Hand-over after the customer visit

The customer makes pneumatic components and sells them from a catalogue to builders of small assembly machines. They want an air-driven slide table that carries a gripper, tray or probe between two end positions. Their buyers lay it out from the data sheet, so it must fit plates that are already drilled.

**Business**
- 3,000 a year, at a works cost of no more than €90.
- They mill, turn, grind, hone and assemble in house. Nearby suppliers do castings, extrusions, mouldings, stampings, sheet metal, heat treatment and plating.

**Performance**
- Stroke 100 mm; the outgoing end can be trimmed back by at least 8 mm with spanners.
- Payload 1.5 kg over the front of the table, sagging no more than 0.1 mm at full stroke.
- Rated thrust going out 113 N at 0.5 MPa, with 85 N left after friction.
- Up to 500 mm/s with a bare table. Fully loaded it may arrive slower, but at 200 mm/s or more both ways, and without shaking a part out of the gripper.

**Supply**
- Dry filtered air, 0.15 to 0.7 MPa, proof 1.2 MPa; nobody will oil it in service. Valve and flow controls belong to the machine.
- M5 air connections, both on one long side.
- Both end positions reported to a 24 V controller.

**Room**
- Retracted: 230 mm long, 75 mm wide, 35 mm high, without air fittings and cables. Mass under 1 kg.

**Fixed interfaces**
- Base: five fixing points on the centre line at 36 mm pitch, for M5 screws from below or M4 from above. Two 4 mm pins, 72 mm apart, 19.5 mm off centre.
- Table top: ten M4 threads in two rows 20 mm apart, at 36 mm pitch. Two 4 mm pins on the centre line, 36 mm apart.
- Front face: three M5 threads, one central and two 29 mm apart, those two 8 mm further from the table top.

---

## What the stops have to absorb

I expect about 0.35 kg of moving parts. Bare, at 500 mm/s, they carry 0.35 × 0.5² / 2 = 0.044 J. With 1.5 kg on top the same speed gives 0.23 J, which is a lot for stops this small. The brief allows a slower loaded arrival, so I limit the blow to 0.1 J going out and 0.05 J coming back. With 1.85 kg moving, that is about 330 and 230 mm/s.

The air keeps pushing during the stop. At 0.7 MPa the thrust is 158 N out and 119 N back. Over 6 mm of damping the outgoing stop sees about 158 + 2 × 100 N·mm / 6 mm = 192 N.

## Keeping the centre line free for the bolts

The M4 bolts from above come straight down the middle of the product. That decides most of the layout.

| Question | Chosen | Alternative | Why it loses |
|---|---|---|---|
| Drive | two 12 mm bores, 20 mm apart | one central 17 mm bore of equal area | it lies across the five fixing points |
| Guide | two ball rails, 7 mm wide | rods in bushes carry the load | two 6 mm rods sag 0.25 mm under 15 N at 105 mm, before bush play |
| Rail size | a 7 mm pair, 8 mm high | one 12 mm rail, 13 mm high | it covers the bolts and brings the height to the 35 mm limit |
| Guide position | above the bores | beside the bores | cover seats 33 + carriages 34 + stop bracket 15 = 82 mm, over 75 mm before any walls |
| Guide position | above the bores | in line with them | 172 + 160 = 332 mm, over 230 mm |

Thicker rods don't rescue the bushes. At 8 mm they sag 0.08 mm, but the pull at 0.15 MPa falls to 19 N, and I expect 10 to 20 N of seal drag. With 6 mm rods it is 25 N.

Five 8 mm holes in the table line up with the fixing points when it is retracted, so a 7 mm screw head passes through.

## Rails long enough for both ends of travel

Each rail has two carriages under the rear of the table, 36 mm apart. With end caps and scrapers each is 22.5 mm long, so the travel needs 36 + 100 + 22.5 = 158.5 mm. The rail is 160 mm.

The absorber sits 33 mm off centre, so a stop twists the table by 192 × 0.033 = 6.3 N·m. Over 36 mm and two rails that is 88 N sideways per carriage. Rails of this size are rated at around 1 kN static.

The carriages sit in pockets whose floor is 4.3 mm below the table top. Tooling screws may therefore enter by 4.2 mm at most. The pair on the absorber side bears on a shoulder; the other pair has sideways play until tightened, so the rails needn't be perfectly spaced.

## Bores squeezed between rails and base

The bores lie 7.7 mm above the base. This leaves 0.75 mm to the rail-screw holes and 1.4 mm under the relieved base. The thinnest pressurised base wall, at the rear entry, is 1.1 mm: 1.2 MPa × 6.3 / 1.1 = 7 MPa.

One 2.3 mm drilling per port runs through the web and feeds both bores. At 500 mm/s it passes 113 cm³/s, or 27 m/s. It clears the nearest mounting threads by 1.55 mm at the front and 1.35 mm at the rear.

The pistons go in from the rear. There the bore is at least 12.6 mm wide until past the port, so the 12.5 mm seals don't cross a drilling while squeezed.

## Rods that only push and pull

Two rods and two rails on one table would fight each other if fixed rigidly. Each rod ends in a spool lying in an open fork of the end plate, with 0.3 mm of float to either side and 0.1 mm of end play. The pushing collar covers about 16 mm² of the fork: 79 / 16 = 5 MPa.

## Soft going out, simple coming back

Going out, a strike block on the table meets an M8x1 hydraulic absorber. Its thread gives the stroke trim, 90 to 100 mm. It must be bought for the work of the thrust too: 158 N × 6 mm = 0.95 J.

Coming back, a second absorber would cost money in every unit. A 9.5 mm polyurethane pad, 2 mm thick, stops the table instead. It isn't yet shown that a gripper keeps its part; if it doesn't, the second absorber must become standard. At an estimated 886 N/mm the pad gives 0.5 mm at 440 N, half the gap between table and rear bracket. That bracket has an M8x1 hole for buyers who want the second absorber.

If the absorber is removed, polyurethane rings on the rods meet the front covers at 100.5 mm.

## How each piece is made

At 3,000 a year an extrusion die pays: it gives the switch slots, rail channels and rough bores along the full length. Small brackets don't earn a die, so they are cut from bar.

| Pieces | Material | Process |
|---|---|---|
| Body | aluminium 6063-T6 | extruded, machined, bores honed, hard anodised and polished |
| Table | aluminium 6063-T6 | extruded, machined, anodised |
| End plate, side and rear brackets | aluminium 6061-T6 | milled from bar, anodised |
| Strike block | steel C45 | milled, nickel plated |
| Floating joints | steel 11SMnPb30 | turned, nickel plated |
| Piston rods | stainless steel 303 | turned, ground, polished |
| Pistons, magnet holders, rear covers | brass C360 | turned |
| Front covers | aluminium 6061-T6 | turned, hard anodised |
| Plate and piston bumpers | TPU | injection moulded |

Aluminium also keeps the mass down: a steel body and table would add about 0.9 kg. Rails with carriages, absorber, seals, magnets, retaining rings, switches and screws are bought.

## Air on one side, signals on the other

Both M5 ports are on the absorber side. The opposite side has two slots for 4 mm round magnetic switches, which sense a ring magnet behind the rod. Their leads leave through the open rear ends. No cable or hose crosses the moving joint. Nitrile seals, rods and guide are greased for life.

## Assembly and service

1. Rods with pistons go in from the rear, front covers from the front, then their rings.
2. The joints are screwed on while a driver holds each piston's slot through the open rear end. The rear covers follow.
3. Rails are screwed down, and the end plate drops over the joints.
4. The table, with its carriages, runs on from the rear and is screwed to the plate.
5. Strike block, brackets, absorber and switches come last.

The absorber and switches come out without opening anything else. The rear bracket covers one rear bore and overlaps the other, so it must come off before either rear cover can.

## Check against the brief

| Target | Verdict |
|---|---|
| Stroke 100 mm, trim 8 mm | met: 100 mm, trim 10 mm |
| Thrust 113 N, 85 N usable | 113 N met; 85 N assumes a quarter lost to friction, to be tested |
| 500 mm/s bare, 200 mm/s loaded | within the stop energies I set, 330 out and 230 back loaded; flow and the pad's life under these blows to be tested |
| Gentle arrival | to be tested; on the return pad a full load sees up to (440 − 119) / 1.85 = 174 m/s², so a weak grip needs the second absorber |
| 1.5 kg, sag 0.1 mm | table bending under 0.05 mm; with the guide's give, to be tested |
| 0.15 to 0.7 MPa, proof 1.2 MPa | low-pressure running and proof to be tested |
| No oiling | greased for life; life to be tested |
| 230 × 75 × 35 mm | met: 200.5 × 65 × 30 mm, absorber set for full stroke |
| Under 1 kg | 0.8 kg estimated, to be weighed |
| End signals, M5 ports, hole patterns | ports and hole patterns met: two M5 on one long side; base and table holes at 36 mm pitch, their pins 72 and 36 mm apart; front threads 29 mm apart, 8 mm below the central one; switch pick-up through the body wall to be tested |
| €90 | not costed, works cost to be worked out before release; extruded profiles, bar-cut brackets and a single absorber serve it |

These weak spots stay open:
- The 0.75 mm wall at the rail screws needs true bores and controlled tapping depth, so the body's drawing must set limits for both.
- There is no brake: a vertical load drops when the air is vented, unless the machine adds pilot-operated check valves. The data sheet must therefore forbid vertical use without one at each port, and have the load propped before anyone reaches under it. It must also give the speed at which 1.5 kg still sinks as the trapped air leaks, which has to be tested before release.
- Loaded speed depends on the user setting the flow controls, for which the data sheet needs the 330 and 230 mm/s limits.
- At full stroke setting, the absorber's tail stands 8 mm ahead of the retracted end plate, and front tooling that reaches 33 − 4 = 29 mm off centre on that side can hit it. The data sheet has to mark this space as taken: 8 mm across, centred 33 mm off the centre line and 6.5 mm below the table top. The customer has yet to be asked whether buyers can spare it; if not, the absorber, side bracket and strike block must be laid out further back, with the bracket clear of the front air port and the strike block's screws clear of the carriage pockets.

design.py (build123d, millimetres) builds the pieces and their assembly, and ends with product, the parts list, where each made piece names the folder of its shop programs. Its other words: bodies: what moves as one, the first standing still; joins: how the copies of a body hold; joints: a tree, each at 0 in the pose drawn; after: joints that move first; holds_by: the pair that keeps a setting, or hand, or load; flexible: thin and springy; stops: copies that meet at the end of a range; followers: pushed along until they touch; cables: drawn only; order: each copy with the way it comes from, and how far; show: about six seconds of the product at work; stands: false if it is held, hung or bolted down; mounted: what a wall, door or bench holds; comes_out: pulls right out; carries: the load of its use; yearly: how many are made in a year; spec: the ratings, loads, sizes and flows of such a product; drives: what moves each axis; tools: tool points with their payload. Part 1 of 2:

FILE: design.py
"""Twin-rod air slide table: two 12 mm bores, 100 mm stroke, ball guide, shock absorber on extension.

 y = 0 is the body's front face, and the table runs out toward -y.
Air at the rear port pushes both pistons, whose rods drive the end plate and the table through floating joints,
until the strike block lands on the absorber. Air at the front port draws the table back onto the plate's bumper."""

import math

from build123d import *


# ---- Main sizes
STROKE = 100
OUT = 85  # how far the table is run out
WIDTH, HEIGHT = 50, 30
PITCH, HOLE_ROWS = 36, 5  # mounting, access and tooling holes
BORE_D, BORE_X = 12, 10
BORE_Z = 22.3  # the bores are bored true to the machined base, which keeps 0.75 mm of wall at the rail screws
SIDES = (-1, 1)
EDGE = 0.3  # broken edges and lead-ins
PLAY, SLIP = 0.06, 0.1  # running fits and loose fits, off the shaft and before coating
SNAP_PLAY = 0.2  # end play that lets a ring or barb spring home

# ---- Threads: pitch, tap drill and clearance hole by size
THREAD_PITCH = {2: 0.4, 2.5: 0.45, 4: 0.7, 5: 0.8, 8: 1}
TAP_DRILL = {2: 1.6, 4: 3.3, 5: 4.2, 8: 7}
CLEARANCE = {2: 2.4, 4: 4.5}
DRILL_POINT = 140
THREAD_MOUTH = 0.15  # countersink beyond the major radius
M4_COUNTERBORE = 7.5
# Socket screws: head diameter, head height, key, socket depth
SOCKET_HEADS = {2: (3.8, 2, 1.5, 1.1), 4: (7, 4, 3, 2.2)}
SCREW_POINT = 0.12  # chamfer at a screw's tip, as a share of its diameter

# ---- Ball guide, size 7 miniature rail and carriage
RAIL_X, RAIL_W, RAIL_H, RAIL_LEN, RAIL_LEAD = 13, 7, 4.8, 160, 0.7
RAIL_Y, RAIL_PITCH, RAIL_HOLES = 2, 15, 10  # the end screws lie under the carriages at the ends of the stroke
RAIL_MID = RAIL_Y + RAIL_LEN / 2
RAIL_COUNTERBORE, RAIL_COUNTERBORE_DEPTH = 4.2, 2.3
RACE_Z, RACE_X, BALL_D, BALLS = 3.2, 3.85, 1.6, 8
GUIDE_H, CARRIAGE_W, CARRIAGE_LIFT, CARRIAGE_GAP = 8, 17, 1.5, 0.5
BLOCK_LEN, CAP_LEN, CAP_W, SCRAPER_LEN, SCRAPER_W = 13.5, 3.5, 16.6, 1, 14.5
RETURN_X, RETURN_D = 6.6, 1.8
CARRIAGE_HOLES_X, CARRIAGE_HOLES_Y, CARRIAGE_THREAD = 12, 8, 2.5
TOOL_DEPTH = 4.2
CARRIAGE_Z = TOOL_DEPTH + SLIP  # floor of the table's pockets
SEAT_Z = CARRIAGE_Z + GUIDE_H

# ---- Body
BODY_LEN = 172
SEAT_DEPTH, SEAT_W = 1, 7.5  # rail seats; the inner flank is the reference edge
DECK_Z = SEAT_Z - SEAT_DEPTH
BODY_CORNER = 0.5
RELIEF_X, RELIEF_DEPTH = (6, 14.5), 0.3  # the base is relieved under the bores, with 45 degree flanks
VEE_X, VEE_W, VEE_DEPTH = 7, 2, 0.7  # a shallow groove along the middle land
SLOT_X, SLOT_ZS, SLOT_D, SLOT_MOUTH, SLOT_LIP = -22, (19, 25), 4.3, 3.1, 0.4  # for 4 mm round switches
MOUNT_Y, MOUNT_THREAD, MOUNT_COUNTERBORE_DEPTH = 16, 10, 4.3  # M5 from the base
MOUNT_YS = [MOUNT_Y + k * PITCH for k in range(HOLE_ROWS)]
DOWEL_D, DOWEL_SLOT, DOWEL_DEPTH, DOWEL_X = 4, 5, 4, 19.5  # for ISO 2338 4 mm dowels
MOUTH_D, MOUTH_DEPTH = 13, 6  # cover seats
LEAD_ANGLE = 15  # every step that a seal passes is a cone of this half angle
ENTRY_D, ENTRY_DEPTH = 12.6, 19  # the pistons go in from the rear, where the bore is wider than their seals until past the port
FRONT_STEPS = [(MOUTH_DEPTH, MOUTH_D, BORE_D)]
REAR_STEPS = [(MOUTH_DEPTH, MOUTH_D, ENTRY_D), (ENTRY_DEPTH, ENTRY_D, BORE_D)]
RING_Y, RING_T, RING_GROOVE_D, RING_GROOVE_W = 1.9, 1, 13.6, 1.1  # DIN 472 13x1
PORT_REAR, PORT_SPAN, PORT_THREAD, PASSAGE_D = 17, 134.5, 5, 2.3  # M5x0.8 air ports
PORT_YS = (BODY_LEN - PORT_REAR - PORT_SPAN, BODY_LEN - PORT_REAR)
PASSAGE_SHIFT = 0.7  # the front drilling starts off its port's centre, 1.5 mm clear of the first mounting thread
PASSAGE_YS = (PORT_YS[0] + PASSAGE_SHIFT, PORT_YS[1])
RAIL_YS = [RAIL_MID + (k - (RAIL_HOLES - 1) / 2) * RAIL_PITCH for k in range(RAIL_HOLES)]
RAIL_SCREW_LEN, RAIL_THREAD = 5, 3  # cut with a bottoming tap
KEY_DEPTH = 0.5  # seats of the side bracket and the strike block
KEY_X = WIDTH / 2 - KEY_DEPTH

# ---- Table; its own y runs from its front end
TABLE_LEN, TABLE_CORNER = 173, 1
PLATE_GAP = 2  # end plate to body, retracted
TABLE_GAP = 0.5  # skirts and rib to the body's deck
SKIRT_Z, LEDGE_Z, CHANNEL_Z, CHANNEL_W = DECK_Z - TABLE_GAP, 8.2, 6.8, 8
RIB_CORNER, SKIRT_CORNER = 1, 0.4
BAND_W, BAND_DEPTH = 11, 0.5  # relieved middle of the top
POCKET_W, POCKET_LEN, POCKET_R = 17.2, 23, 1.75  # carriage pockets
POCKET_LEAD, POCKET_LEAD_W, POCKET_LEAD_R = 0.5, 15.5, 1.5  # lead-in at each pocket's ends
DATUM_X = RAIL_X + CARRIAGE_W / 2  # the shoulder that the carriages of the absorber side bear on; the other two float
POCKET_XS = [(-RAIL_X - POCKET_W / 2, -RAIL_X + POCKET_W / 2), (RAIL_X - POCKET_W / 2, DATUM_X)]
ACCESS_D = 8
ACCESS_YS = [y + PLATE_GAP for y in MOUNT_YS]
TOOL_X, TOOL_Y = 10, 8  # M4 tooling holes
TOOL_YS = [TOOL_Y + k * PITCH for k in range(HOLE_ROWS)]
CARRIAGE_YS = TOOL_YS[-2:]
CARRIAGE_PLACES = [(s * RAIL_X, y) for s in SIDES for y in CARRIAGE_YS]
POCKET_ENDS = [(x, y + s * (POCKET_LEN / 2 + POCKET_LEAD - POCKET_LEAD_R)) for x, y in CARRIAGE_PLACES for s in SIDES]
CARRIAGE_SCREWS = [(x + a * CARRIAGE_HOLES_X / 2, y + b * CARRIAGE_HOLES_Y / 2) for x, y in CARRIAGE_PLACES for a in SIDES for b in SIDES]
M2_COUNTERBORE, M2_COUNTERBORE_DEPTH, CARRIAGE_SCREW_LEN = 4.3, 2.3, 4

# ---- End plate
PLATE_W, PLATE_T, PLATE_TOP, PLATE_BOTTOM, PLATE_CORNER = 49, 8, 0.5, 28.5, 1
PLATE_SCREW_X, PLATE_SCREW_Z, PLATE_SCREW_LEN, PLATE_SCREW_SINK, PLATE_THREAD = 20, 5, 12, 4.2, 9.5
PLATE_TOOL_HOLES = [(0, 5), (-14.5, 13), (14.5, 13)]  # M5
FORK_W, FORK_RECESS_W, FORK_RECESS_DEPTH, FORK_LEAD = 7.6, 13.6, 3, 0.4
BUMPER_Z, BUMPER_D, BUMPER_ROUND = 17.5, 9.5, 0.5
BUMPER_STEM_D, BUMPER_STEM_LEN, BUMPER_BARB_D, BUMPER_BARB_LEN, BUMPER_TIP_D, BUMPER_COUNTERBORE = 4.5, 2.5, 5.5, 2, 3.5, 6.2
BUMPER_SINK = PLATE_T - BUMPER_STEM_LEN + SNAP_PLAY

# ---- Floating joint
JOINT_FLANGE_D, JOINT_FLANGE_T, JOINT_NECK_D, JOINT_COLLAR_D, JOINT_COLLAR_T = 13, 2.9, 7, 9.5, 3
JOINT_END_PLAY = 0.1
JOINT_NECK_LEN = PLATE_T - FORK_RECESS_DEPTH + JOINT_END_PLAY
JOINT_LEN = JOINT_FLANGE_T + JOINT_NECK_LEN + JOINT_COLLAR_T
JOINT_SOCKET, JOINT_HOLE, JOINT_COUNTERSINK, JOINT_SCREW_LEN = 1.5, 4.3, 9.2, 16
COUNTERSUNK_HEAD_D, COUNTERSUNK_KEY = 8.96, (2.5, 1.8)  # ISO 10642 M4; key and socket depth

# ---- Rod
ROD_D = 6
ROD_LEN, ROD_THREAD, ROD_LEAD = 126, 8, 1  # to the shoulder; tapped depth; taper for the seal's lip
ROD_PILOT = 1  # the land behind the bumper's groove, which centres the magnet holder
STUD_D, STUD_LEN, STUD_THREAD, STUD_LEAD = 4, 12.5, 8, 0.5

# ---- Piston
CUSHION_D, CUSHION_T, CUSHION_HOLE = 10, 1.5, 5
CUSHION_GROOVE_D, CUSHION_GROOVE_W = CUSHION_HOLE - SLIP, CUSHION_T + SNAP_PLAY
HOLDER_D, HOLDER_T, HOLDER_SLEEVE_LEN, HOLDER_HOLE = 11.7, 2.5, 5, 4.1
MAGNET_D, MAGNET_HOLE, MAGNET_T = 11.5, 7, 4
PAD_CORD = 1.2
PISTON_LEN, PISTON_THREAD = 13, 7.2
PISTON_GROOVE_AT, PISTON_GROOVE_D, PISTON_GROOVE_W = 3, 8, 2.1  # the seal is squeezed 11 %
PISTON_SLOT_W, PISTON_SLOT_DEPTH = 2, 1.5
PISTON_SEAL_D, PISTON_SEAL_BORE, PISTON_SEAL_W, PISTON_SEAL_WAIST = 12.5, 8, 1.6, 1.1

# ---- Covers and their seals
COVER_Y = RING_Y + RING_T
COVER_END_PLAY = 0.3  # between its ring, where the air holds it, and the seat's cone
OVERRUN = 0.5  # travel left behind the nominal stroke
FRONT_FLANGE_D, FRONT_SPIGOT_D, FRONT_SPIGOT_END, NOSE_D = 12.7, BORE_D - SLIP, 15.4, 9  # only the spigot centres it
REAR_FLANGE_D, REAR_SPIGOT_D, REAR_COVER_LEN = MOUTH_D - SLIP, ENTRY_D - SLIP, 12
ORING_CORD, ORING_STRETCH, ORING_GROOVE_W, ORING_LAND = 1, 0.4, 1.4, 2
FRONT_ORING_BORE, REAR_ORING_BORE = 10, 10.5  # squeezed 20 and 15 %; fitted, they are 12.4 and 12.9 across and clear the ring grooves
FRONT_GROOVE_D, REAR_GROOVE_D = FRONT_ORING_BORE + ORING_STRETCH, REAR_ORING_BORE + ORING_STRETCH
ROD_SEAL_D, ROD_SEAL_LEN, ROD_SEAL_LIP, ROD_SEAL_GROOVE_AT, ROD_SEAL_GROOVE_W = 9, 2.2, 0.15, 1.8, 2.6
ROD_SEAL_LAND = 0.5
RING_BAND, RING_LUG_D, RING_LUG_ANGLE, RING_EYE_D, RING_TURN = 1.8, 3.3, 42, 1.5, 220
SPIRAL_BAND, SPIRAL_GAP = 1.4, 2  # the front rings have no lugs: 10.2 mm stay clear while they go in

# ---- Brackets and strike block
BRACKET_TOP, BRACKET_BOTTOM, BRACKET_HEAD_CORNER, BRACKET_CORNER = 0.5, 29.5, 1.5, 0.8
BRACKET_SCREW_ZS = (17.5, 25)
RECESS_LEN = BRACKET_SCREW_ZS[1] - BRACKET_SCREW_ZS[0] + M4_COUNTERBORE
ABSORBER_X, ABSORBER_Z = 33, 6.5
SIDE_Y, SIDE_T, SIDE_REACH, SIDE_HEAD_W, SIDE_EDGE = 2, 11, 15.5, 14, 0.5
SIDE_STEP_Z, SIDE_ROOT_R = 13.5, 4.5
SIDE_SCREW_LEN, SIDE_SCREW_SINK, SIDE_THREAD = 16, 4.5, 6.1
REAR_T, REAR_X, REAR_HEAD_W, REAR_STEP_Z, REAR_ROOT_R = 10.5, -6, 15.5, 12.5, 5
REAR_HOLE_EDGE, REAR_RECESS_EDGE = 0.5, 0.2
REAR_SCREW_XS, REAR_SCREW_LEN, REAR_SCREW_SINK, REAR_THREAD = (0, 20), 12, 4, 6.6
STRIKE_Y, STRIKE_LEN, STRIKE_H, STRIKE_REACH, STRIKE_Z = 124, 20, 9, 13.5, 5.5
STRIKE_SCREW_PITCH, STRIKE_SCREW_LEN, STRIKE_SCREW_SINK, STRIKE_THREAD = 8, 12, 6, 5.6
STRIKE_MID = STRIKE_Y + STRIKE_LEN / 2
STRIKE_SCREW_YS = [STRIKE_MID + s * STRIKE_SCREW_PITCH / 2 for s in SIDES]

# ---- Shock absorber, M8x1
ABSORBER_D, ABSORBER_LEN, ABSORBER_END_D, ABSORBER_NOSE, ABSORBER_TAIL, ABSORBER_FLATS = 8, 40, 6.8, 3, 5.5, 6
PLUNGER_D, PLUNGER_TRAVEL, PLUNGER_OUT = 2.8, 6, 5
PLUNGER_INSIDE = 12
NUT_FLATS, NUT_T = 11, 4
SET_IN = STROKE - OUT - PLUNGER_OUT  # how far the absorber is screwed in from full stroke

# ---- Switches
SWITCH_D, SWITCH_LEN, SWITCH_RIB_W, SWITCH_SCREW_AT, SWITCH_SCREW_LEN = 4, 22, 2.8, 2.5, 5
SWITCH_LIFT = (math.sqrt(SLOT_D ** 2 - SLOT_MOUTH ** 2) - math.sqrt(SWITCH_D ** 2 - SLOT_MOUTH ** 2)) / 2  # its screw lifts it against the slot's lips
SWITCH_SENSE_AT = 10  # its most sensitive place
SWITCH_SCREW_D, SWITCH_SCREW_KEY = 2.5, (1.3, 1.2)  # ISO 4026; key and socket depth
LEAD_D = 2.4

# ---- Places along y
TABLE_Y = -PLATE_GAP - OUT
JOINT_Y = TABLE_Y - PLATE_T + FORK_RECESS_DEPTH - JOINT_END_PLAY / 2 - JOINT_FLANGE_T
ROD_Y = JOINT_Y + JOINT_LEN - JOINT_SOCKET
HOLDER_Y = ROD_Y + ROD_LEN - ROD_PILOT
PISTON_Y = HOLDER_Y + HOLDER_T + HOLDER_SLEEVE_LEN
FRONT_COVER_LEN = round(HOLDER_Y - CUSHION_T - (STROKE + OVERRUN - OUT) - COVER_Y, 1)
FRONT_GROOVE_AT = FRONT_SPIGOT_END - ORING_LAND - ORING_GROOVE_W
REAR_GROOVE_AT = REAR_COVER_LEN - ORING_LAND - ORING_GROOVE_W
NOSE_Y = TABLE_Y + STRIKE_Y - PLUNGER_OUT
MAGNET_Y = HOLDER_Y + HOLDER_T
SWITCH_YS = [round(MAGNET_Y + MAGNET_T / 2 + move - SWITCH_SENSE_AT) for move in (OUT, -PLUNGER_OUT)]  # retracted, and extended as the absorber is set

PLUS_X, MINUS_X, PLUS_Y, MINUS_Y, PLUS_Z, MINUS_Z = (1, 0, 0), (-1, 0, 0), (0, 1, 0), (0, -1, 0), (0, 0, 1), (0, 0, -1)
ON_BASE = (Align.CENTER, Align.CENTER, Align.MIN)


# ---- Shared features

def facing(way, *points):
    """Places at the points, with their z turned that way."""
    across = PLUS_Y if way[0] else PLUS_X
    return [Plane(point, x_dir=across, z_dir=way).location for point in points]


def turned(*profile):
    """A solid of revolution about z, through (diameter, z) points."""
    with BuildPart() as solid:
        with BuildSketch(Plane.XZ):
            with BuildLine():
                Polyline(*[(d / 2, z) for d, z in profile], close=True)
            make_face()
        revolve(axis=Axis.Z)
    return solid.part


def point_length(d):
    return d / 2 / math.tan(math.radians(DRILL_POINT / 2))


def cone_length(wide, narrow):
    """The length of a seal's lead-in between two diameters."""
    return (wide - narrow) / 2 / math.tan(math.radians(LEAD_ANGLE))


def drill_depth(size, thread):
    """Full-diameter depth of the tap drill under a blind thread."""
    return thread + 1.5 * THREAD_PITCH[size] + 0.02


def tapped(size, thread, through=False):
    """The room of a tapped hole below z = 0: countersink, thread and, if blind, the drilled end."""
    mouth = [(0, 0), (size + 2 * THREAD_MOUTH, 0), (size, -THREAD_MOUTH), (size, -thread)]
    if through:
        return turned(*mouth, (0, -thread))
    d, depth = TAP_DRILL[size], drill_depth(size, thread)
    return turned(*mouth, (d, -thread), (d, -depth), (0, -depth - point_length(d)))


def plain_hole(d, length):
    return turned((0, 0), (d, 0), (d, -length), (0, -length))


def lead_in(d, size):
    return turned((0, 0), (d + 2 * size, 0), (d, -size), (0, -size))


def counterbored(hole, length, seat, sink):
    """The room of a screw hole with its counterbore, below z = 0."""
    return turned((0, 0), (seat, 0), (seat, -sink), (hole, -sink), (hole, -length), (0, -length))


def slot_lead_in(length, width, size):
    """The room of a chamfer round a slot's mouth, below z = 0 and long along y."""
    with BuildPart() as room:
        with BuildSketch():
            SlotOverall(length + 2 * size, width + 2 * size, rotation=90)
        extrude(amount=-size, taper=45)
    return room.part


def dowel_room(length):
    """The room of a locating hole or slot below z = 0, long along y, with its lead-in."""
    with BuildPart() as room:
        for grow, depth, taper in ((0, DOWEL_DEPTH, 0), (2 * EDGE, EDGE, 45)):
            with BuildSketch():
                if length > DOWEL_D:
                    SlotOverall(length + grow, DOWEL_D + grow, rotation=90)
                else:
                    Circle((DOWEL_D + grow) / 2)
            extrude(amount=-depth, taper=taper)
    return room.part


def cut(room, way, *points):
    """Takes a hole's room out of the piece at hand, at points of a face that looks that way."""
    with Locations(*facing(way, *points)):
        add(room, mode=Mode.SUBTRACT)


def break_ends(length, *heights):
    """Chamfers the cross edges at both ends of the profile at hand."""
    with Locations(*[(0, y, z) for y in (0, length) for z in heights]):
        Box(WIDTH, EDGE * math.sqrt(2), EDGE * math.sqrt(2), rotation=(45, 0, 0), mode=Mode.SUBTRACT)


def corners(sketch, *points):
    """The sketch's vertices at the points."""
    return [sketch.vertices().sort_by_distance((x, y, 0))[0] for x, y in points]


# ---- Body

def body_section():
    """The extruded section in x and z: two bores, two switch slots, rail seats and the relieved base."""
    inner, outer = RELIEF_X
    with BuildSketch() as section:
        with Locations((0, (DECK_Z + HEIGHT) / 2)):
            Rectangle(WIDTH, HEIGHT - DECK_Z)
        chamfer(section.vertices(), BODY_CORNER)
        with Locations(*[(SLOT_X, z) for z in SLOT_ZS]):
            Circle(SLOT_D / 2, mode=Mode.SUBTRACT)
            Rectangle(SLOT_D, SLOT_MOUTH, align=(Align.MAX, Align.CENTER), mode=Mode.SUBTRACT)
        chamfer(corners(section, *[(-WIDTH / 2, z + s * SLOT_MOUTH / 2) for z in SLOT_ZS for s in SIDES]), SLOT_LIP)
        for s in SIDES:
            relief = [(inner, HEIGHT), (inner + RELIEF_DEPTH, HEIGHT - RELIEF_DEPTH), (outer - RELIEF_DEPTH, HEIGHT - RELIEF_DEPTH), (outer, HEIGHT)]
            Polygon(*[(s * x, z) for x, z in relief][::s], align=None, mode=Mode.SUBTRACT)
            with Locations((s * (RAIL_X - RAIL_W / 2 + SEAT_W / 2), DECK_Z + SEAT_DEPTH / 2)):
                Rectangle(SEAT_W, SEAT_DEPTH, mode=Mode.SUBTRACT)
            with Locations((s * BORE_X, BORE_Z)):
                Circle(BORE_D / 2, mode=Mode.SUBTRACT)
        Polygon((VEE_X - VEE_W / 2, HEIGHT), (VEE_X, HEIGHT - VEE_DEPTH), (VEE_X + VEE_W / 2, HEIGHT), align=None, mode=Mode.SUBTRACT)
    return section.sketch


def cover_seat(*steps):
    """The room of a bore's mouth below z = 0: ring groove and seat, then a cone at each step (depth, from diameter, to diameter)"""
    cones = [point for depth, wide, narrow in steps for point in ((wide, -depth), (narrow, -depth - cone_length(wide, narrow)))]
    return turned((0, 0), (MOUTH_D + 2 * EDGE, 0), (MOUTH_D, -EDGE), (MOUTH_D, -RING_Y), (RING_GROOVE_D, -RING_Y),
                  (RING_GROOVE_D, -RING_Y - RING_GROOVE_W), (MOUTH_D, -RING_Y - RING_GROOVE_W), *cones, (0, cones[-1][1]))


def make_body():
    """Its bores are honed, and polished to Ra 0.4 after hard anodising."""
    with BuildPart() as body:
        extrude(Plane.XZ * body_section(), amount=BODY_LEN, dir=PLUS_Y)
        break_ends(BODY_LEN, DECK_Z, HEIGHT)
        cut(cover_seat(*FRONT_STEPS), MINUS_Y, *[(s * BORE_X, 0, BORE_Z) for s in SIDES])
        cut(cover_seat(*REAR_STEPS), PLUS_Y, *[(s * BORE_X, BODY_LEN, BORE_Z) for s in SIDES])
        for way, y in ((MINUS_Y, 0), (PLUS_Y, BODY_LEN)):
            cut(lead_in(SLOT_D, EDGE), way, *[(SLOT_X, y, z) for z in SLOT_ZS])
        # Mounting and locating holes
        cut(tapped(5, MOUNT_THREAD, through=True), PLUS_Z, *[(0, y, HEIGHT) for y in MOUNT_YS])
        cut(counterbored(TAP_DRILL[5], HEIGHT - DECK_Z, M4_COUNTERBORE, MOUNT_COUNTERBORE_DEPTH), MINUS_Z, *[(0, y, DECK_Z) for y in MOUNT_YS])
        cut(dowel_room(DOWEL_D), PLUS_Z, (DOWEL_X, MOUNT_YS[0], HEIGHT))
        cut(dowel_room(DOWEL_SLOT), PLUS_Z, (DOWEL_X, MOUNT_YS[2], HEIGHT))
        # Rail screws
        cut(tapped(2, RAIL_THREAD), MINUS_Z, *[(s * RAIL_X, y, SEAT_Z) for s in SIDES for y in RAIL_YS])
        # Each port's drilling runs on through the web and feeds both bores; no squeezed seal ever crosses one
        cut(tapped(5, PORT_THREAD), PLUS_X, *[(WIDTH / 2, y, BORE_Z) for y in PORT_YS])
        cut(plain_hole(PASSAGE_D, WIDTH / 2 + BORE_X), PLUS_X, *[(WIDTH / 2, y, BORE_Z) for y in PASSAGE_YS])
        # Seat and screws of the side bracket, screws of the rear bracket
        with Locations((WIDTH / 2, SIDE_Y + SIDE_T / 2, HEIGHT / 2)):
            Box(2 * KEY_DEPTH, SIDE_T + SLIP, HEIGHT, mode=Mode.SUBTRACT)
        cut(tapped(4, SIDE_THREAD), PLUS_X, *[(KEY_X, SIDE_Y + SIDE_T / 2, z) for z in BRACKET_SCREW_ZS])
        cut(tapped(4, REAR_THREAD), PLUS_Y, *[(x, BODY_LEN, z) for x in REAR_SCREW_XS for z in BRACKET_SCREW_ZS])
    return body.part


# ---- Table and end plate

def table_section():
    """The extruded section in x and z: a middle rib and two skirts, with a stepped channel over each rail."""
    with BuildSketch() as section:
        Rectangle(WIDTH, SKIRT_Z, align=(Align.CENTER, Align.MIN))
        with Locations(*[(s * RAIL_X, SKIRT_Z) for s in SIDES]):
            Rectangle(POCKET_W, SKIRT_Z - LEDGE_Z, align=(Align.CENTER, Align.MAX), mode=Mode.SUBTRACT)
            Rectangle(CHANNEL_W, SKIRT_Z - CHANNEL_Z, align=(Align.CENTER, Align.MAX), mode=Mode.SUBTRACT)
        Polygon((-BAND_W / 2 - BAND_DEPTH, 0), (BAND_W / 2 + BAND_DEPTH, 0), (BAND_W / 2, BAND_DEPTH), (-BAND_W / 2, BAND_DEPTH), align=None, mode=Mode.SUBTRACT)
        chamfer(corners(section, *[(s * WIDTH / 2, 0) for s in SIDES]), TABLE_CORNER)
        chamfer(corners(section, *[(s * (RAIL_X - POCKET_W / 2), SKIRT_Z) for s in SIDES]), RIB_CORNER)
        small = [(WIDTH / 2, SKIRT_Z), (RAIL_X + POCKET_W / 2, SKIRT_Z), (RAIL_X - CHANNEL_W / 2, LEDGE_Z), (RAIL_X + CHANNEL_W / 2, LEDGE_Z)]
        chamfer(corners(section, *[(s * x, z) for s in SIDES for x, z in small]), SKIRT_CORNER)
    return section.sketch


def make_table():
    with BuildPart() as table:
        extrude(Plane.XZ * table_section(), amount=TABLE_LEN, dir=PLUS_Y)
        break_ends(TABLE_LEN, 0)
        # Carriage pockets with their datum shoulder, lead-ins and screws
        with BuildSketch(Plane.XY.offset(CARRIAGE_Z)):
            for left, right in POCKET_XS:
                with Locations(*[((left + right) / 2, y) for y in CARRIAGE_YS]):
                    RectangleRounded(right - left, POCKET_LEN, POCKET_R)
        extrude(amount=SKIRT_Z, mode=Mode.SUBTRACT)
        with BuildSketch(Plane.XY.offset(LEDGE_Z)):
            with Locations(*POCKET_ENDS):
                SlotOverall(POCKET_LEAD_W, 2 * POCKET_LEAD_R)
        extrude(amount=-POCKET_LEAD, taper=45, mode=Mode.SUBTRACT)
        cut(counterbored(CLEARANCE[2], CARRIAGE_Z, M2_COUNTERBORE, M2_COUNTERBORE_DEPTH), MINUS_Z, *[(x, y, 0) for x, y in CARRIAGE_SCREWS])
        # Access to the mounting bolts, tooling holes, locating hole and slot
        with Locations(*[(0, y, 0) for y in ACCESS_YS]):
            Hole(ACCESS_D / 2)
        cut(lead_in(ACCESS_D, THREAD_MOUTH), MINUS_Z, *[(0, y, BAND_DEPTH) for y in ACCESS_YS])
        cut(tapped(4, SKIRT_Z, through=True), MINUS_Z, *[(s * TOOL_X, y, 0) for s in SIDES for y in TOOL_YS])
        cut(dowel_room(DOWEL_D), MINUS_Z, (0, TOOL_YS[0], BAND_DEPTH))
        cut(dowel_room(DOWEL_SLOT), MINUS_Z, (0, TOOL_YS[1], BAND_DEPTH))
        # A seat for the strike block on either side
        with Locations(*[(s * WIDTH / 2, STRIKE_MID, SKIRT_Z / 2) for s in SIDES]):
            Box(2 * KEY_DEPTH, STRIKE_LEN + SLIP, 2 * SKIRT_Z, mode=Mode.SUBTRACT)
        for s in SIDES:
            cut(tapped(4, STRIKE_THREAD), (s, 0, 0), *[(s * KEY_X, y, STRIKE_Z) for y in STRIKE_SCREW_YS])
        cut(tapped(4, PLATE_THREAD), MINUS_Y, *[(s * PLATE_SCREW_X, 0, PLATE_SCREW_Z) for s in SIDES])
    return table.part


def plate_outline():
    """The end plate in x and z, with a fork for each floating joint."""
    with BuildSketch() as outline:
        with Locations((0, (PLATE_TOP + PLATE_BOTTOM) / 2)):
            Rectangle(PLATE_W, PLATE_BOTTOM - PLATE_TOP)
        chamfer(outline.vertices().group_by(Axis.Y)[0], PLATE_CORNER)
        chamfer(outline.vertices().group_by(Axis.Y)[-1], FORK_LEAD)
        with Locations(*[(s * BORE_X, PLATE_BOTTOM) for s in SIDES]):
            SlotCenterToCenter(2 * (PLATE_BOTTOM - BORE_Z), FORK_W, rotation=90, mode=Mode.SUBTRACT)
        chamfer(corners(outline, *[(s * BORE_X + t * FORK_W / 2, PLATE_BOTTOM) for s in SIDES for t in SIDES]), FORK_LEAD)
    return outline.sketch


def make_end_plate():
    """Its inner face lies at y = 0."""
    with BuildPart() as plate:
        extrude(Plane.XZ * plate_outline(), amount=PLATE_T, dir=MINUS_Y)
        with BuildSketch(Plane.XZ.offset(PLATE_T)):
            with Locations(*[(s * BORE_X, PLATE_BOTTOM) for s in SIDES]):
                SlotCenterToCenter(2 * (PLATE_BOTTOM - BORE_Z), FORK_RECESS_W, rotation=90)
        extrude(amount=-FORK_RECESS_DEPTH, mode=Mode.SUBTRACT)
        cut(counterbored(CLEARANCE[4], PLATE_T, M4_COUNTERBORE, PLATE_SCREW_SINK), MINUS_Y, *[(s * PLATE_SCREW_X, -PLATE_T, PLATE_SCREW_Z) for s in SIDES])
        cut(tapped(5, PLATE_T, through=True), MINUS_Y, *[(x, -PLATE_T, z) for x, z in PLATE_TOOL_HOLES])
        cut(counterbored(BUMPER_STEM_D, PLATE_T, BUMPER_COUNTERBORE, BUMPER_SINK), MINUS_Y, (0, -PLATE_T, BUMPER_Z))
        cut(lead_in(BUMPER_STEM_D, EDGE), PLUS_Y, (0, 0, BUMPER_Z))
    return plate.part


def make_plate_bumper():
    """A pad on a barbed stem; it ends the return stroke against the body."""
    stem, barb_end = BUMPER_STEM_D - SLIP, -BUMPER_STEM_LEN - BUMPER_BARB_LEN
    with BuildPart() as bumper:
        add(turned((0, PLATE_GAP), (BUMPER_D, PLATE_GAP), (BUMPER_D, 0), (stem, 0), (stem, -BUMPER_STEM_LEN), (BUMPER_BARB_D, -BUMPER_STEM_LEN),
                   (BUMPER_BARB_D, -BUMPER_STEM_LEN - EDGE), (BUMPER_TIP_D, barb_end), (0, barb_end)))
        fillet(bumper.edges().filter_by(GeomType.CIRCLE).sort_by(Axis.Z)[-1], BUMPER_ROUND)
    return bumper.part


# ---- Rods, pistons and covers; z runs from the outer or front end inward

def make_floating_joint():
    neck_end, floor = JOINT_FLANGE_T + JOINT_NECK_LEN, JOINT_LEN - JOINT_SOCKET
    with BuildPart() as joint:
        add(turned((JOINT_COUNTERSINK, 0), (JOINT_FLANGE_D - 2 * EDGE, 0), (JOINT_FLANGE_D, EDGE), (JOINT_FLANGE_D, JOINT_FLANGE_T),
                   (JOINT_NECK_D, JOINT_FLANGE_T), (JOINT_NECK_D, neck_end), (JOINT_COLLAR_D, neck_end),
                   (JOINT_COLLAR_D, JOINT_LEN - EDGE), (JOINT_COLLAR_D - 2 * EDGE, JOINT_LEN),
                   (ROD_D + 2 * EDGE, JOINT_LEN), (ROD_D, JOINT_LEN - EDGE), (ROD_D, floor),
                   (JOINT_HOLE, floor), (JOINT_HOLE, (JOINT_COUNTERSINK - JOINT_HOLE) / 2)))
    return joint.part


def make_piston_rod():
    d, land, end = ROD_D - PLAY, ROD_LEN - ROD_PILOT, ROD_LEN + STUD_LEN
    with BuildPart() as rod:
        add(turned((0, 0), (d - 2 * EDGE, 0), (d, ROD_LEAD), (d, land - CUSHION_GROOVE_W), (CUSHION_GROOVE_D, land - CUSHION_GROOVE_W), (CUSHION_GROOVE_D, land),
                   (d, land), (d, ROD_LEN - EDGE), (d - 2 * EDGE, ROD_LEN), (STUD_D, ROD_LEN), (STUD_D, end - STUD_LEAD), (STUD_D - 2 * STUD_LEAD, end), (0, end)))
        cut(tapped(4, ROD_THREAD), MINUS_Z, (0, 0, 0))
    return rod.part


def make_piston_bumper():
    """A ring snapped into the rod's groove; it meets the front cover if the absorber is backed out past full stroke."""
    with BuildPart() as bumper:
        Cylinder(CUSHION_D / 2, CUSHION_T, align=ON_BASE)
        Hole(CUSHION_HOLE / 2)
    return bumper.part


def make_magnet_holder():
    sleeve, end = MAGNET_HOLE - SLIP, HOLDER_T + HOLDER_SLEEVE_LEN
    with BuildPart() as holder:
        add(turned((ROD_D + 2 * EDGE, 0), (HOLDER_D - 2 * EDGE, 0), (HOLDER_D, EDGE), (HOLDER_D, HOLDER_T), (sleeve, HOLDER_T),
                   (sleeve, end - EDGE), (sleeve - 2 * EDGE, end), (HOLDER_HOLE, end), (HOLDER_HOLE, ROD_PILOT), (ROD_D, ROD_PILOT), (ROD_D, EDGE)))
    return holder.part


def make_piston():
    """Its thread is blind, so no air passes along the rod."""
    d, groove_end = BORE_D - SLIP, PISTON_GROOVE_AT + PISTON_GROOVE_W
    with BuildPart() as piston:
        add(turned((0, 0), (d - 2 * EDGE, 0), (d, EDGE), (d, PISTON_GROOVE_AT), (PISTON_GROOVE_D, PISTON_GROOVE_AT), (PISTON_GROOVE_D, groove_end),
                   (d, groove_end), (d, PISTON_LEN - 2 * EDGE), (d - 2 * EDGE, PISTON_LEN), (0, PISTON_LEN)))
        cut(tapped(4, PISTON_THREAD), MINUS_Z, (0, 0, 0))
        with Locations((0, 0, PISTON_LEN)):
            Box(2 * BORE_D, PISTON_SLOT_W, 2 * PISTON_SLOT_DEPTH, mode=Mode.SUBTRACT)
    return piston.part


def cover_cone(flange, spigot):
    """The cone between a cover's flange and spigot, which stops it in the seat, as (diameter, z)."""
    return [(d, MOUTH_DEPTH + cone_length(MOUTH_D, d) - COVER_Y - COVER_END_PLAY) for d in (flange, spigot)]


def cover_outside(flange, spigot, groove, groove_at, spigot_end):
    """Flange, cone, spigot and O-ring groove that both covers have, as (diameter, z)."""
    return [(flange - 2 * EDGE, 0), (flange, EDGE), *cover_cone(flange, spigot),
            (spigot, groove_at), (groove, groove_at), (groove, groove_at + ORING_GROOVE_W), (spigot, groove_at + ORING_GROOVE_W),
            (spigot, spigot_end - 2 * EDGE), (spigot - 2 * EDGE, spigot_end)]


def make_front_cover():
    """It guides and seals the rod; air from the port flows round its nose."""
    groove_end = ROD_SEAL_GROOVE_AT + ROD_SEAL_GROOVE_W
    with BuildPart() as cover:
        add(turned(*cover_outside(FRONT_FLANGE_D, FRONT_SPIGOT_D, FRONT_GROOVE_D, FRONT_GROOVE_AT, FRONT_SPIGOT_END),
                   (NOSE_D, FRONT_SPIGOT_END), (NOSE_D, FRONT_COVER_LEN - EDGE), (NOSE_D - 2 * EDGE, FRONT_COVER_LEN),
                   (ROD_D + 2 * EDGE, FRONT_COVER_LEN), (ROD_D, FRONT_COVER_LEN - EDGE), (ROD_D, groove_end), (ROD_SEAL_D, groove_end),
                   (ROD_SEAL_D, ROD_SEAL_GROOVE_AT), (ROD_D, ROD_SEAL_GROOVE_AT), (ROD_D, EDGE), (ROD_D + 2 * EDGE, 0)))
    return cover.part


def make_rear_cover():
    with BuildPart() as cover:
        add(turned((0, 0), *cover_outside(REAR_FLANGE_D, REAR_SPIGOT_D, REAR_GROOVE_D, REAR_GROOVE_AT, REAR_COVER_LEN), (0, REAR_COVER_LEN)))
    return cover.part


# ---- Brackets and strike block

def side_bracket_outline():
    """In x and z: the foot sits in the body's seat, and the head stands clear of the table."""
    outer = KEY_X + SIDE_REACH
    inner = outer - SIDE_HEAD_W
    points = [(inner, BRACKET_TOP), (outer, BRACKET_TOP), (outer, BRACKET_BOTTOM), (KEY_X, BRACKET_BOTTOM),
              (KEY_X, SIDE_STEP_Z), (inner, SIDE_STEP_Z - (inner - KEY_X))]
    with BuildSketch() as outline:
        Polygon(*points, align=None)
        chamfer(corners(outline, *points[:2]), BRACKET_HEAD_CORNER)
        chamfer(corners(outline, points[2]), BRACKET_CORNER)
        fillet(corners(outline, points[-1]), SIDE_ROOT_R)
    return outline.sketch


def screw_recess(sink):
    """The room of one long counterbore for a pair of bracket screws, below z = 0 and long along y."""
    with BuildPart() as room:
        with BuildSketch():
            SlotOverall(RECESS_LEN, M4_COUNTERBORE, rotation=90)
        extrude(amount=-sink)
    return room.part


def make_side_bracket():
    """Its front face lies at y = 0. The foot's edges stay square, to bear on the wall of the body's seat."""
    outer = KEY_X + SIDE_REACH
    with BuildPart() as bracket:
        extrude(Plane.XZ * side_bracket_outline(), amount=SIDE_T, dir=PLUS_Y)
        chamfer([e for f in bracket.faces().filter_by(Axis.Y) for e in f.edges() if e.center().X > KEY_X + SLIP], SIDE_EDGE)
        cut(tapped(ABSORBER_D, SIDE_T, through=True), MINUS_Y, (ABSORBER_X, 0, ABSORBER_Z))
        cut(lead_in(ABSORBER_D, THREAD_MOUTH), PLUS_Y, (ABSORBER_X, SIDE_T, ABSORBER_Z))
        cut(screw_recess(SIDE_SCREW_SINK), PLUS_X, (outer, SIDE_T / 2, sum(BRACKET_SCREW_ZS) / 2))
        cut(plain_hole(CLEARANCE[4], SIDE_REACH), PLUS_X, *[(outer, SIDE_T / 2, z) for z in BRACKET_SCREW_ZS])
    return bracket.part


def rear_bracket_outline():
    """In x and z: an L whose head stands behind the table's rib."""
    head = REAR_X + REAR_HEAD_W
    points = [(REAR_X, BRACKET_TOP), (head, BRACKET_TOP), (head, REAR_STEP_Z), (WIDTH / 2, REAR_STEP_Z), (WIDTH / 2, BRACKET_BOTTOM), (REAR_X, BRACKET_BOTTOM)]
    with BuildSketch() as outline:
        Polygon(*points, align=None)
        chamfer(corners(outline, *points[:2]), BRACKET_HEAD_CORNER)
        fillet(corners(outline, points[2]), REAR_ROOT_R)
        chamfer(corners(outline, *points[3:]), BRACKET_CORNER)
    return outline.sketch


def make_rear_bracket():
    """Its front face lies at y = 0. The M8x1 hole takes a second absorber, which isn't fitted."""
    with BuildPart() as bracket:
        extrude(Plane.XZ * rear_bracket_outline(), amount=REAR_T, dir=PLUS_Y)
        chamfer([e for f in bracket.faces().filter_by(Axis.Y) for e in f.edges()], EDGE)
        cut(tapped(ABSORBER_D, REAR_T, through=True), PLUS_Y, (0, REAR_T, ABSORBER_Z))
        cut(lead_in(ABSORBER_D, REAR_HOLE_EDGE), PLUS_Y, (0, REAR_T, ABSORBER_Z))
        for room in (screw_recess(REAR_SCREW_SINK), slot_lead_in(RECESS_LEN, M4_COUNTERBORE, REAR_RECESS_EDGE)):
            cut(room, PLUS_Y, *[(x, REAR_T, sum(BRACKET_SCREW_ZS) / 2) for x in REAR_SCREW_XS])
        cut(plain_hole(CLEARANCE[4], REAR_T), PLUS_Y, *[(x, REAR_T, z) for x in REAR_SCREW_XS for z in BRACKET_SCREW_ZS])
    return bracket.part


def make_strike_block():
    """Its origin is the middle of the face that lies in the table's seat."""
    with BuildPart() as block:
        Box(STRIKE_REACH, STRIKE_LEN, STRIKE_H, align=(Align.MIN, Align.CENTER, Align.CENTER))
        chamfer([e for f in block.faces().filter_by(Axis.X) for e in f.edges()], EDGE)
        cut(counterbored(CLEARANCE[4], STRIKE_REACH, M4_COUNTERBORE, STRIKE_SCREW_SINK), PLUS_X, *[(STRIKE_REACH, s * STRIKE_SCREW_PITCH / 2, 0) for s in SIDES])
    return block.part


# ---- Bought: ball guide, along y, with the rail's underside at z = 0

def make_rail():
    with BuildPart() as rail:
        with BuildSketch(Plane.XZ) as section:
            Rectangle(RAIL_W, RAIL_H, align=(Align.CENTER, Align.MIN))
            chamfer(section.vertices(), EDGE)
            with Locations(*[(s * RACE_X, RACE_Z) for s in SIDES]):
                Circle((BALL_D + PLAY) / 2, mode=Mode.SUBTRACT)
        extrude(amount=RAIL_LEN / 2, both=True)
        # Its ends are chamfered, to take the carriages off their keepers
        with Locations(*[(a * RAIL_W / 2, b * RAIL_LEN / 2, 0) for a in SIDES for b in SIDES]):
            Box(RAIL_LEAD * math.sqrt(2), RAIL_LEAD * math.sqrt(2), RAIL_H, rotation=(0, 0, 45), mode=Mode.SUBTRACT, align=ON_BASE)
        cut(counterbored(CLEARANCE[2], RAIL_H, RAIL_COUNTERBORE, RAIL_COUNTERBORE_DEPTH), PLUS_Z, *[(0, y - RAIL_MID, RAIL_H) for y in RAIL_YS])
    return rail.part


def saddle(width, top, gap):
    """The section in x and z of whatever straddles the rail."""
    with BuildSketch() as section:
        with Locations((0, (CARRIAGE_LIFT + top) / 2)):
            Rectangle(width, top - CARRIAGE_LIFT)
        chamfer(section.vertices(), EDGE)
        Rectangle(RAIL_W + 2 * gap, RAIL_H + gap, align=(Align.CENTER, Align.MIN), mode=Mode.SUBTRACT)
    return Plane.XZ * section.sketch


def make_carriage():
    """The steel block with its two loaded rows of balls and their return holes."""
    with BuildPart() as block:
        extrude(saddle(CARRIAGE_W, GUIDE_H, CARRIAGE_GAP), amount=BLOCK_LEN / 2, both=True)
        with Locations(*[(s * RACE_X, (k - (BALLS - 1) / 2) * BLOCK_LEN / BALLS, RACE_Z) for s in SIDES for k in range(BALLS)]):
            Sphere(BALL_D / 2, rotation=(0, 90, 0))
        cut(plain_hole(RETURN_D, BLOCK_LEN), PLUS_Y, *[(s * RETURN_X, BLOCK_LEN / 2, RACE_Z) for s in SIDES])
        cut(plain_hole(2, CARRIAGE_THREAD), PLUS_Z, *[(x, y, GUIDE_H) for x, y in carriage_holes()])
    return block.part


def carriage_holes():
    return [(a * CARRIAGE_HOLES_X / 2, b * CARRIAGE_HOLES_Y / 2) for a in SIDES for b in SIDES]


def make_carriage_cap():
    """It turns the balls from the race into the return hole; y = 0 lies on the block."""
    with BuildPart() as cap:
        extrude(saddle(CAP_W, GUIDE_H - EDGE, CARRIAGE_GAP), amount=CAP_LEN, dir=PLUS_Y)
        with Locations(*[(s * (RACE_X + RETURN_X) / 2, 0, RACE_Z) for s in SIDES]):
            Torus((RETURN_X - RACE_X) / 2, RETURN_D / 2, mode=Mode.SUBTRACT)
    return cap.part


def make_scraper():
    with BuildPart() as scraper:
        extrude(saddle(SCRAPER_W, GUIDE_H - 2 * EDGE, PLAY), amount=SCRAPER_LEN, dir=PLUS_Y)
    return scraper.part


# ---- Bought: seals, rings and magnet, about z; the seals before they are squeezed

def make_piston_seal():
    """A compact two-way ring: flat foot, slim waist, round crown."""
    foot, crown = PISTON_SEAL_BORE / 2, PISTON_SEAL_D / 2 - PISTON_SEAL_W / 2
    with BuildPart() as seal:
        with BuildSketch(Plane.XZ):
            with Locations((foot, 0)):
                Rectangle(PISTON_SEAL_W / 3, PISTON_SEAL_W, align=(Align.MIN, Align.CENTER))
                Rectangle(crown - foot, PISTON_SEAL_WAIST, align=(Align.MIN, Align.CENTER))
            with Locations((crown, 0)):
                Circle(PISTON_SEAL_W / 2)
        revolve(axis=Axis.Z)
    return seal.part


def make_rod_seal():
    """A lip ring, open toward the pressure at +z."""
    inside, outside, middle = ROD_D - 2 * ROD_SEAL_LIP, ROD_SEAL_D + 2 * ROD_SEAL_LIP, (ROD_D + ROD_SEAL_D) / 2
    with BuildPart() as seal:
        add(turned((ROD_D, 0), (ROD_SEAL_D, 0), (ROD_SEAL_D, ROD_SEAL_LEN / 2), (outside, ROD_SEAL_LEN), (outside - 2 * ROD_SEAL_LAND, ROD_SEAL_LEN),
                   (middle, ROD_SEAL_LEN / 2), (inside + 2 * ROD_SEAL_LAND, ROD_SEAL_LEN), (inside, ROD_SEAL_LEN), (ROD_D, ROD_SEAL_LEN / 2)))
    return seal.part


def make_oring(bore, cord):
    with BuildPart() as ring:
        Torus((bore + cord) / 2, cord / 2)
    return ring.part


def make_retaining_ring():
    r = RING_GROOVE_D / 2
    lug_r, half = r - EDGE - RING_LUG_D / 2, math.radians(RING_LUG_ANGLE)
    with BuildPart() as ring:
        with BuildSketch():
            Circle(r)
            Circle(r - RING_BAND, mode=Mode.SUBTRACT)
            Polygon((0, 0), *[(2 * r * math.cos(half), s * 2 * r * math.sin(half)) for s in SIDES], align=None, mode=Mode.SUBTRACT)
            with PolarLocations(lug_r, 2, -RING_LUG_ANGLE, 4 * RING_LUG_ANGLE):
                Circle(RING_LUG_D / 2)
                Circle(RING_EYE_D / 2, mode=Mode.SUBTRACT)
        extrude(amount=RING_T)
    return ring.part


def make_front_ring():
    """Two turns of flat wire, whose ends lie either side of the crossover."""
    with BuildPart() as ring:
        Cylinder(RING_GROOVE_D / 2, RING_T, align=ON_BASE)
        Hole(RING_GROOVE_D / 2 - SPIRAL_BAND)
        with Locations(*[(RING_GROOVE_D / 2, s * SPIRAL_GAP, (1 + s) * RING_T / 2) for s in SIDES]):
            Box(RING_GROOVE_D / 2, SPIRAL_GAP, RING_T, mode=Mode.SUBTRACT)
    return ring.part


def make_magnet():
    with BuildPart() as magnet:
        Cylinder(MAGNET_D / 2, MAGNET_T, align=ON_BASE)
        Hole(MAGNET_HOLE / 2)
    return magnet.part


# ---- Bought: shock absorber, with its nose at z = 0 and its tail toward +z

def make_absorber():
    tail, lead = ABSORBER_LEN - ABSORBER_TAIL, (ABSORBER_D - ABSORBER_END_D) / 2
    with BuildPart() as absorber:
        add(turned((0, 0), (ABSORBER_END_D - 2 * EDGE, 0), (ABSORBER_END_D, EDGE), (ABSORBER_END_D, ABSORBER_NOSE - lead), (ABSORBER_D, ABSORBER_NOSE),
                   (ABSORBER_D, tail), (ABSORBER_END_D, tail + lead), (ABSORBER_END_D, ABSORBER_LEN - EDGE), (ABSORBER_END_D - 2 * EDGE, ABSORBER_LEN), (0, ABSORBER_LEN)))
        cut(plain_hole(PLUNGER_D + PLAY, PLUNGER_INSIDE + PLUNGER_TRAVEL), MINUS_Z, (0, 0, 0))
        with Locations(*[(s * (ABSORBER_FLATS + ABSORBER_D) / 2, 0, tail + 2 * lead) for s in SIDES]):
            Box(ABSORBER_D, ABSORBER_D, ABSORBER_TAIL, align=ON_BASE, mode=Mode.SUBTRACT)
    return absorber.part


def make_plunger():
    with BuildPart() as plunger:
        with Locations((0, 0, -PLUNGER_TRAVEL)):
            Cylinder(PLUNGER_D / 2, PLUNGER_TRAVEL + PLUNGER_INSIDE, align=ON_BASE)
        chamfer(plunger.edges().filter_by(GeomType.CIRCLE).sort_by(Axis.Z)[0], EDGE)
    return plunger.part

def make_lock_nut():
    across = NUT_FLATS / math.cos(math.radians(30)) + 0.1
    rise = (across - NUT_FLATS) / 2 * math.tan(math.radians(30))
    with BuildPart() as nut:
        with BuildSketch():
            RegularPolygon(NUT_FLATS / 2, 6, major_radius=False, rotation=30)
        extrude(amount=NUT_T)
        add(turned((ABSORBER_D, 0), (NUT_FLATS - 0.1, 0), (across, rise), (across, NUT_T - rise), (NUT_FLATS - 0.1, NUT_T), (ABSORBER_D, NUT_T)), mode=Mode.INTERSECT)
    return nut.part


# ---- Bought: switches, along y from their front end, with the rib toward -x

def make_switch():
    """A round body with a rib that lies in the slot's mouth. The set screw is at the dead end, and the lead leaves the other."""
    with BuildPart() as switch:
        with BuildSketch(Plane.XZ):
            Circle(SWITCH_D / 2)
            Rectangle(WIDTH / 2 + SLOT_X - SWITCH_LIFT - SLIP, SWITCH_RIB_W, align=(Align.MAX, Align.CENTER))
        extrude(amount=-SWITCH_LEN)
        chamfer(switch.faces().sort_by(Axis.Y)[0].edges(), EDGE)
        cut(plain_hole(SWITCH_SCREW_D, 2 * SWITCH_D), MINUS_X, (-SWITCH_D, SWITCH_SCREW_AT, 0))
    return switch.part


# ---- Bought: screws, with the shank toward -z

def with_socket(blank, top, key, depth):
    with BuildPart() as screw:
        add(blank)
        with BuildSketch(Plane.XY.offset(top)):
            RegularPolygon(key / 2, 6, major_radius=False)
        extrude(amount=-depth, mode=Mode.SUBTRACT)
    return screw.part


def pointed(d, length):
    """The chamfered end of a shank, as (diameter, z)."""
    return [(0, -length), (d - 2 * SCREW_POINT * d, -length), (d, SCREW_POINT * d - length)]


def make_cap_screw(d, length):
    head, high, key, depth = SOCKET_HEADS[d]
    return with_socket(turned(*pointed(d, length), (d, 0), (head, 0), (head, 0.9 * high), (0.9 * head, high), (0, high)), high, key, depth)


def make_joint_screw():
    blank = turned(*pointed(4, JOINT_SCREW_LEN), (4, (4 - COUNTERSUNK_HEAD_D) / 2), (COUNTERSUNK_HEAD_D, 0), (0, 0))
    return with_socket(blank, 0, *COUNTERSUNK_KEY)


def make_switch_screw():
    return with_socket(turned(*pointed(SWITCH_SCREW_D, SWITCH_SCREW_LEN), (SWITCH_SCREW_D, 0), (0, 0)), 0, *SWITCH_SCREW_KEY)


def in_bores(y, way=PLUS_Y):
    """The same place in both bores."""
    return facing(way, *[(s * BORE_X, y, BORE_Z) for s in SIDES])


def on_carriages(offset):
    """Places before and behind every carriage, looking away from it."""
    return [place * Rot(0, 0, turn) * Pos(0, offset, 0) for place in CARRIAGES for turn in (0, 180)]


CARRIAGES = facing(MINUS_Z, *[(x, TABLE_Y + y, SEAT_Z) for x, y in CARRIAGE_PLACES])
ABSORBER_PLACE = facing(MINUS_Y, (ABSORBER_X, NOSE_Y, ABSORBER_Z))[0]
SWITCH_X = SLOT_X - SWITCH_LIFT

if __name__ == "__main__":
    rod, joint, joint_screw = make_piston_rod(), make_floating_joint(), make_joint_screw()
    piston, holder, magnet, cushion = make_piston(), make_magnet_holder(), make_magnet(), make_piston_bumper()
    front_cover, rear_cover, front_ring, ring = make_front_cover(), make_rear_cover(), make_front_ring(), make_retaining_ring()
    piston_seal, rod_seal = make_piston_seal(), make_rod_seal()
    oring, pad = make_oring(FRONT_ORING_BORE, ORING_CORD), make_oring(MAGNET_HOLE, PAD_CORD)
    rear_oring = make_oring(ENTRY_D - 2 * ORING_CORD, ORING_CORD)  # stretched out to its seat
    rail, carriage, cap, scraper = make_rail(), make_carriage(), make_carriage_cap(), make_scraper()
    switch, switch_screw = make_switch(), make_switch_screw()
    rail_screw, carriage_screw = make_cap_screw(2, RAIL_SCREW_LEN), make_cap_screw(2, CARRIAGE_SCREW_LEN)
    plate_screw, strike_screw = make_cap_screw(4, PLATE_SCREW_LEN), make_cap_screw(4, STRIKE_SCREW_LEN)
    side_screw, rear_screw = make_cap_screw(4, SIDE_SCREW_LEN), make_cap_screw(4, REAR_SCREW_LEN)
    assembly = Compound(children=[
        Location((0, 0, 0)) * make_body(),  # Body-1
        *[place * rear_cover for place in in_bores(BODY_LEN - COVER_Y, MINUS_Y)],  # Rear cover
        *[place * front_cover for place in in_bores(COVER_Y)],  # Front cover
        *[place * oring for place in in_bores(COVER_Y + FRONT_GROOVE_AT + ORING_GROOVE_W / 2)],  # Cover O-ring
        *[place * rear_oring for place in in_bores(BODY_LEN - COVER_Y - REAR_GROOVE_AT - ORING_GROOVE_W / 2)],  # Rear O-ring
        *[place * Rot(0, 0, RING_TURN) * ring for place in in_bores(BODY_LEN - RING_Y, MINUS_Y)],  # Retaining ring
        *[place * front_ring for place in in_bores(RING_Y)],  # Front ring
        *[place * rod_seal for place in in_bores(COVER_Y + ROD_SEAL_GROOVE_AT)],  # Rod seal
        *[place * rod for place in in_bores(ROD_Y)],  # Piston rod
        *[place * cushion for place in in_bores(HOLDER_Y - CUSHION_T)],  # Piston bumper
        *[place * holder for place in in_bores(HOLDER_Y)],  # Magnet holder
        *[place * magnet for place in in_bores(MAGNET_Y)],  # Magnet
        *[place * pad for place in in_bores((MAGNET_Y + MAGNET_T + PISTON_Y) / 2)],  # Magnet pad
        *[place * piston for place in in_bores(PISTON_Y)],  # Piston
        *[place * piston_seal for place in in_bores(PISTON_Y + PISTON_GROOVE_AT + PISTON_GROOVE_W / 2)],  # Piston seal
        *[place * joint for place in in_bores(JOINT_Y)],  # Floating joint
        *[place * joint_screw for place in in_bores(JOINT_Y + (JOINT_COUNTERSINK - COUNTERSUNK_HEAD_D) / 2, MINUS_Y)],  # Joint screw
        *[place * rail for place in facing(MINUS_Z, *[(s * RAIL_X, RAIL_MID, SEAT_Z) for s in SIDES])],  # Rail
        *[place * rail_screw for place in facing(MINUS_Z, *[(s * RAIL_X, y, SEAT_Z - RAIL_H + RAIL_COUNTERBORE_DEPTH) for s in SIDES for y in RAIL_YS])],  # Rail screw
        *[place * carriage for place in CARRIAGES],  # Carriage
        *[place * cap for place in on_carriages(BLOCK_LEN / 2)],  # Carriage cap
        *[place * scraper for place in on_carriages(BLOCK_LEN / 2 + CAP_LEN)],  # Scraper
        Location((0, TABLE_Y, 0)) * make_table(),  # Table-1
        *[place * carriage_screw for place in facing(MINUS_Z, *[(x, TABLE_Y + y, M2_COUNTERBORE_DEPTH) for x, y in CARRIAGE_SCREWS])],  # Carriage screw
        Location((0, TABLE_Y, 0)) * make_end_plate(),  # End plate-1
        facing(PLUS_Y, (0, TABLE_Y, BUMPER_Z))[0] * make_plate_bumper(),  # Plate bumper-1
        *[place * plate_screw for place in facing(MINUS_Y, *[(s * PLATE_SCREW_X, TABLE_Y - PLATE_T + PLATE_SCREW_SINK, PLATE_SCREW_Z) for s in SIDES])],  # Plate screw
        Location((KEY_X, TABLE_Y + STRIKE_MID, STRIKE_Z)) * make_strike_block(),  # Strike block-1
        *[place * strike_screw for place in facing(PLUS_X, *[(KEY_X + STRIKE_REACH - STRIKE_SCREW_SINK, TABLE_Y + y, STRIKE_Z) for y in STRIKE_SCREW_YS])],  # Strike screw
        Location((0, SIDE_Y, 0)) * make_side_bracket(),  # Side bracket-1
        *[place * side_screw for place in facing(PLUS_X, *[(KEY_X + SIDE_REACH - SIDE_SCREW_SINK, SIDE_Y + SIDE_T / 2, z) for z in BRACKET_SCREW_ZS])],  # Side screw
        Location((0, BODY_LEN, 0)) * make_rear_bracket(),  # Rear bracket-1
        *[place * rear_screw for place in facing(PLUS_Y, *[(x, BODY_LEN + REAR_T - REAR_SCREW_SINK, z) for x in REAR_SCREW_XS for z in BRACKET_SCREW_ZS])],  # Rear screw
        ABSORBER_PLACE * make_absorber(),  # Absorber-1
        ABSORBER_PLACE * Pos(0, 0, PLUNGER_TRAVEL - PLUNGER_OUT) * make_plunger(),  # Plunger-1
        facing(MINUS_Y, (ABSORBER_X, SIDE_Y, ABSORBER_Z))[0] * make_lock_nut(),  # Lock nut-1
        *[Location((SWITCH_X, y, z)) * switch for y, z in zip(SWITCH_YS, SLOT_ZS)],  # Switch
        *[place * switch_screw for place in facing(MINUS_X, *[(SLOT_X + SLOT_D / 2 - SWITCH_SCREW_LEN, y + SWITCH_SCREW_AT, z) for y, z in zip(SWITCH_YS, SLOT_ZS)])],  # Switch screw
    ])


def copies(name, count, first=1):
    return [f"{name}-{k}" for k in range(first, first + count)]


def thread(male, d, start, end):
    return {"male": male, "d": d, "pitch": THREAD_PITCH[d], "from": list(start), "to": list(end)}


def rod_steps(k):
    """One rod with its piston, built aside."""
    return [{"group": f"piston {k}", "steps": [{"put": [f"Piston-{k}"]}, {"put": [f"Piston seal-{k}"], "from": PLUS_Y, "travel": 15}]},
            {"group": f"rod {k}", "steps": [
                {"put": [f"Piston rod-{k}"]},
                *[{"put": [f"{name}-{k}"], "from": PLUS_Y, "travel": 25} for name in ("Piston bumper", "Magnet holder", "Magnet", "Magnet pad")],
                {"put": [f"@piston {k}"], "from": PLUS_Y, "travel": 15}]}]


def cover_steps(k):
    """One front and one rear cover with their seals, built aside."""
    return [{"group": f"rear cover {k}", "steps": [{"put": [f"Rear cover-{k}"]}, {"put": [f"Rear O-ring-{k}"], "from": MINUS_Y, "travel": 8}]},
            {"group": f"front cover {k}", "steps": [{"put": [f"Front cover-{k}"]}, {"put": [f"Cover O-ring-{k}"], "from": PLUS_Y, "travel": 12},
                                                    {"put": [f"Rod seal-{k}"], "from": MINUS_Y, "travel": 8}]}]
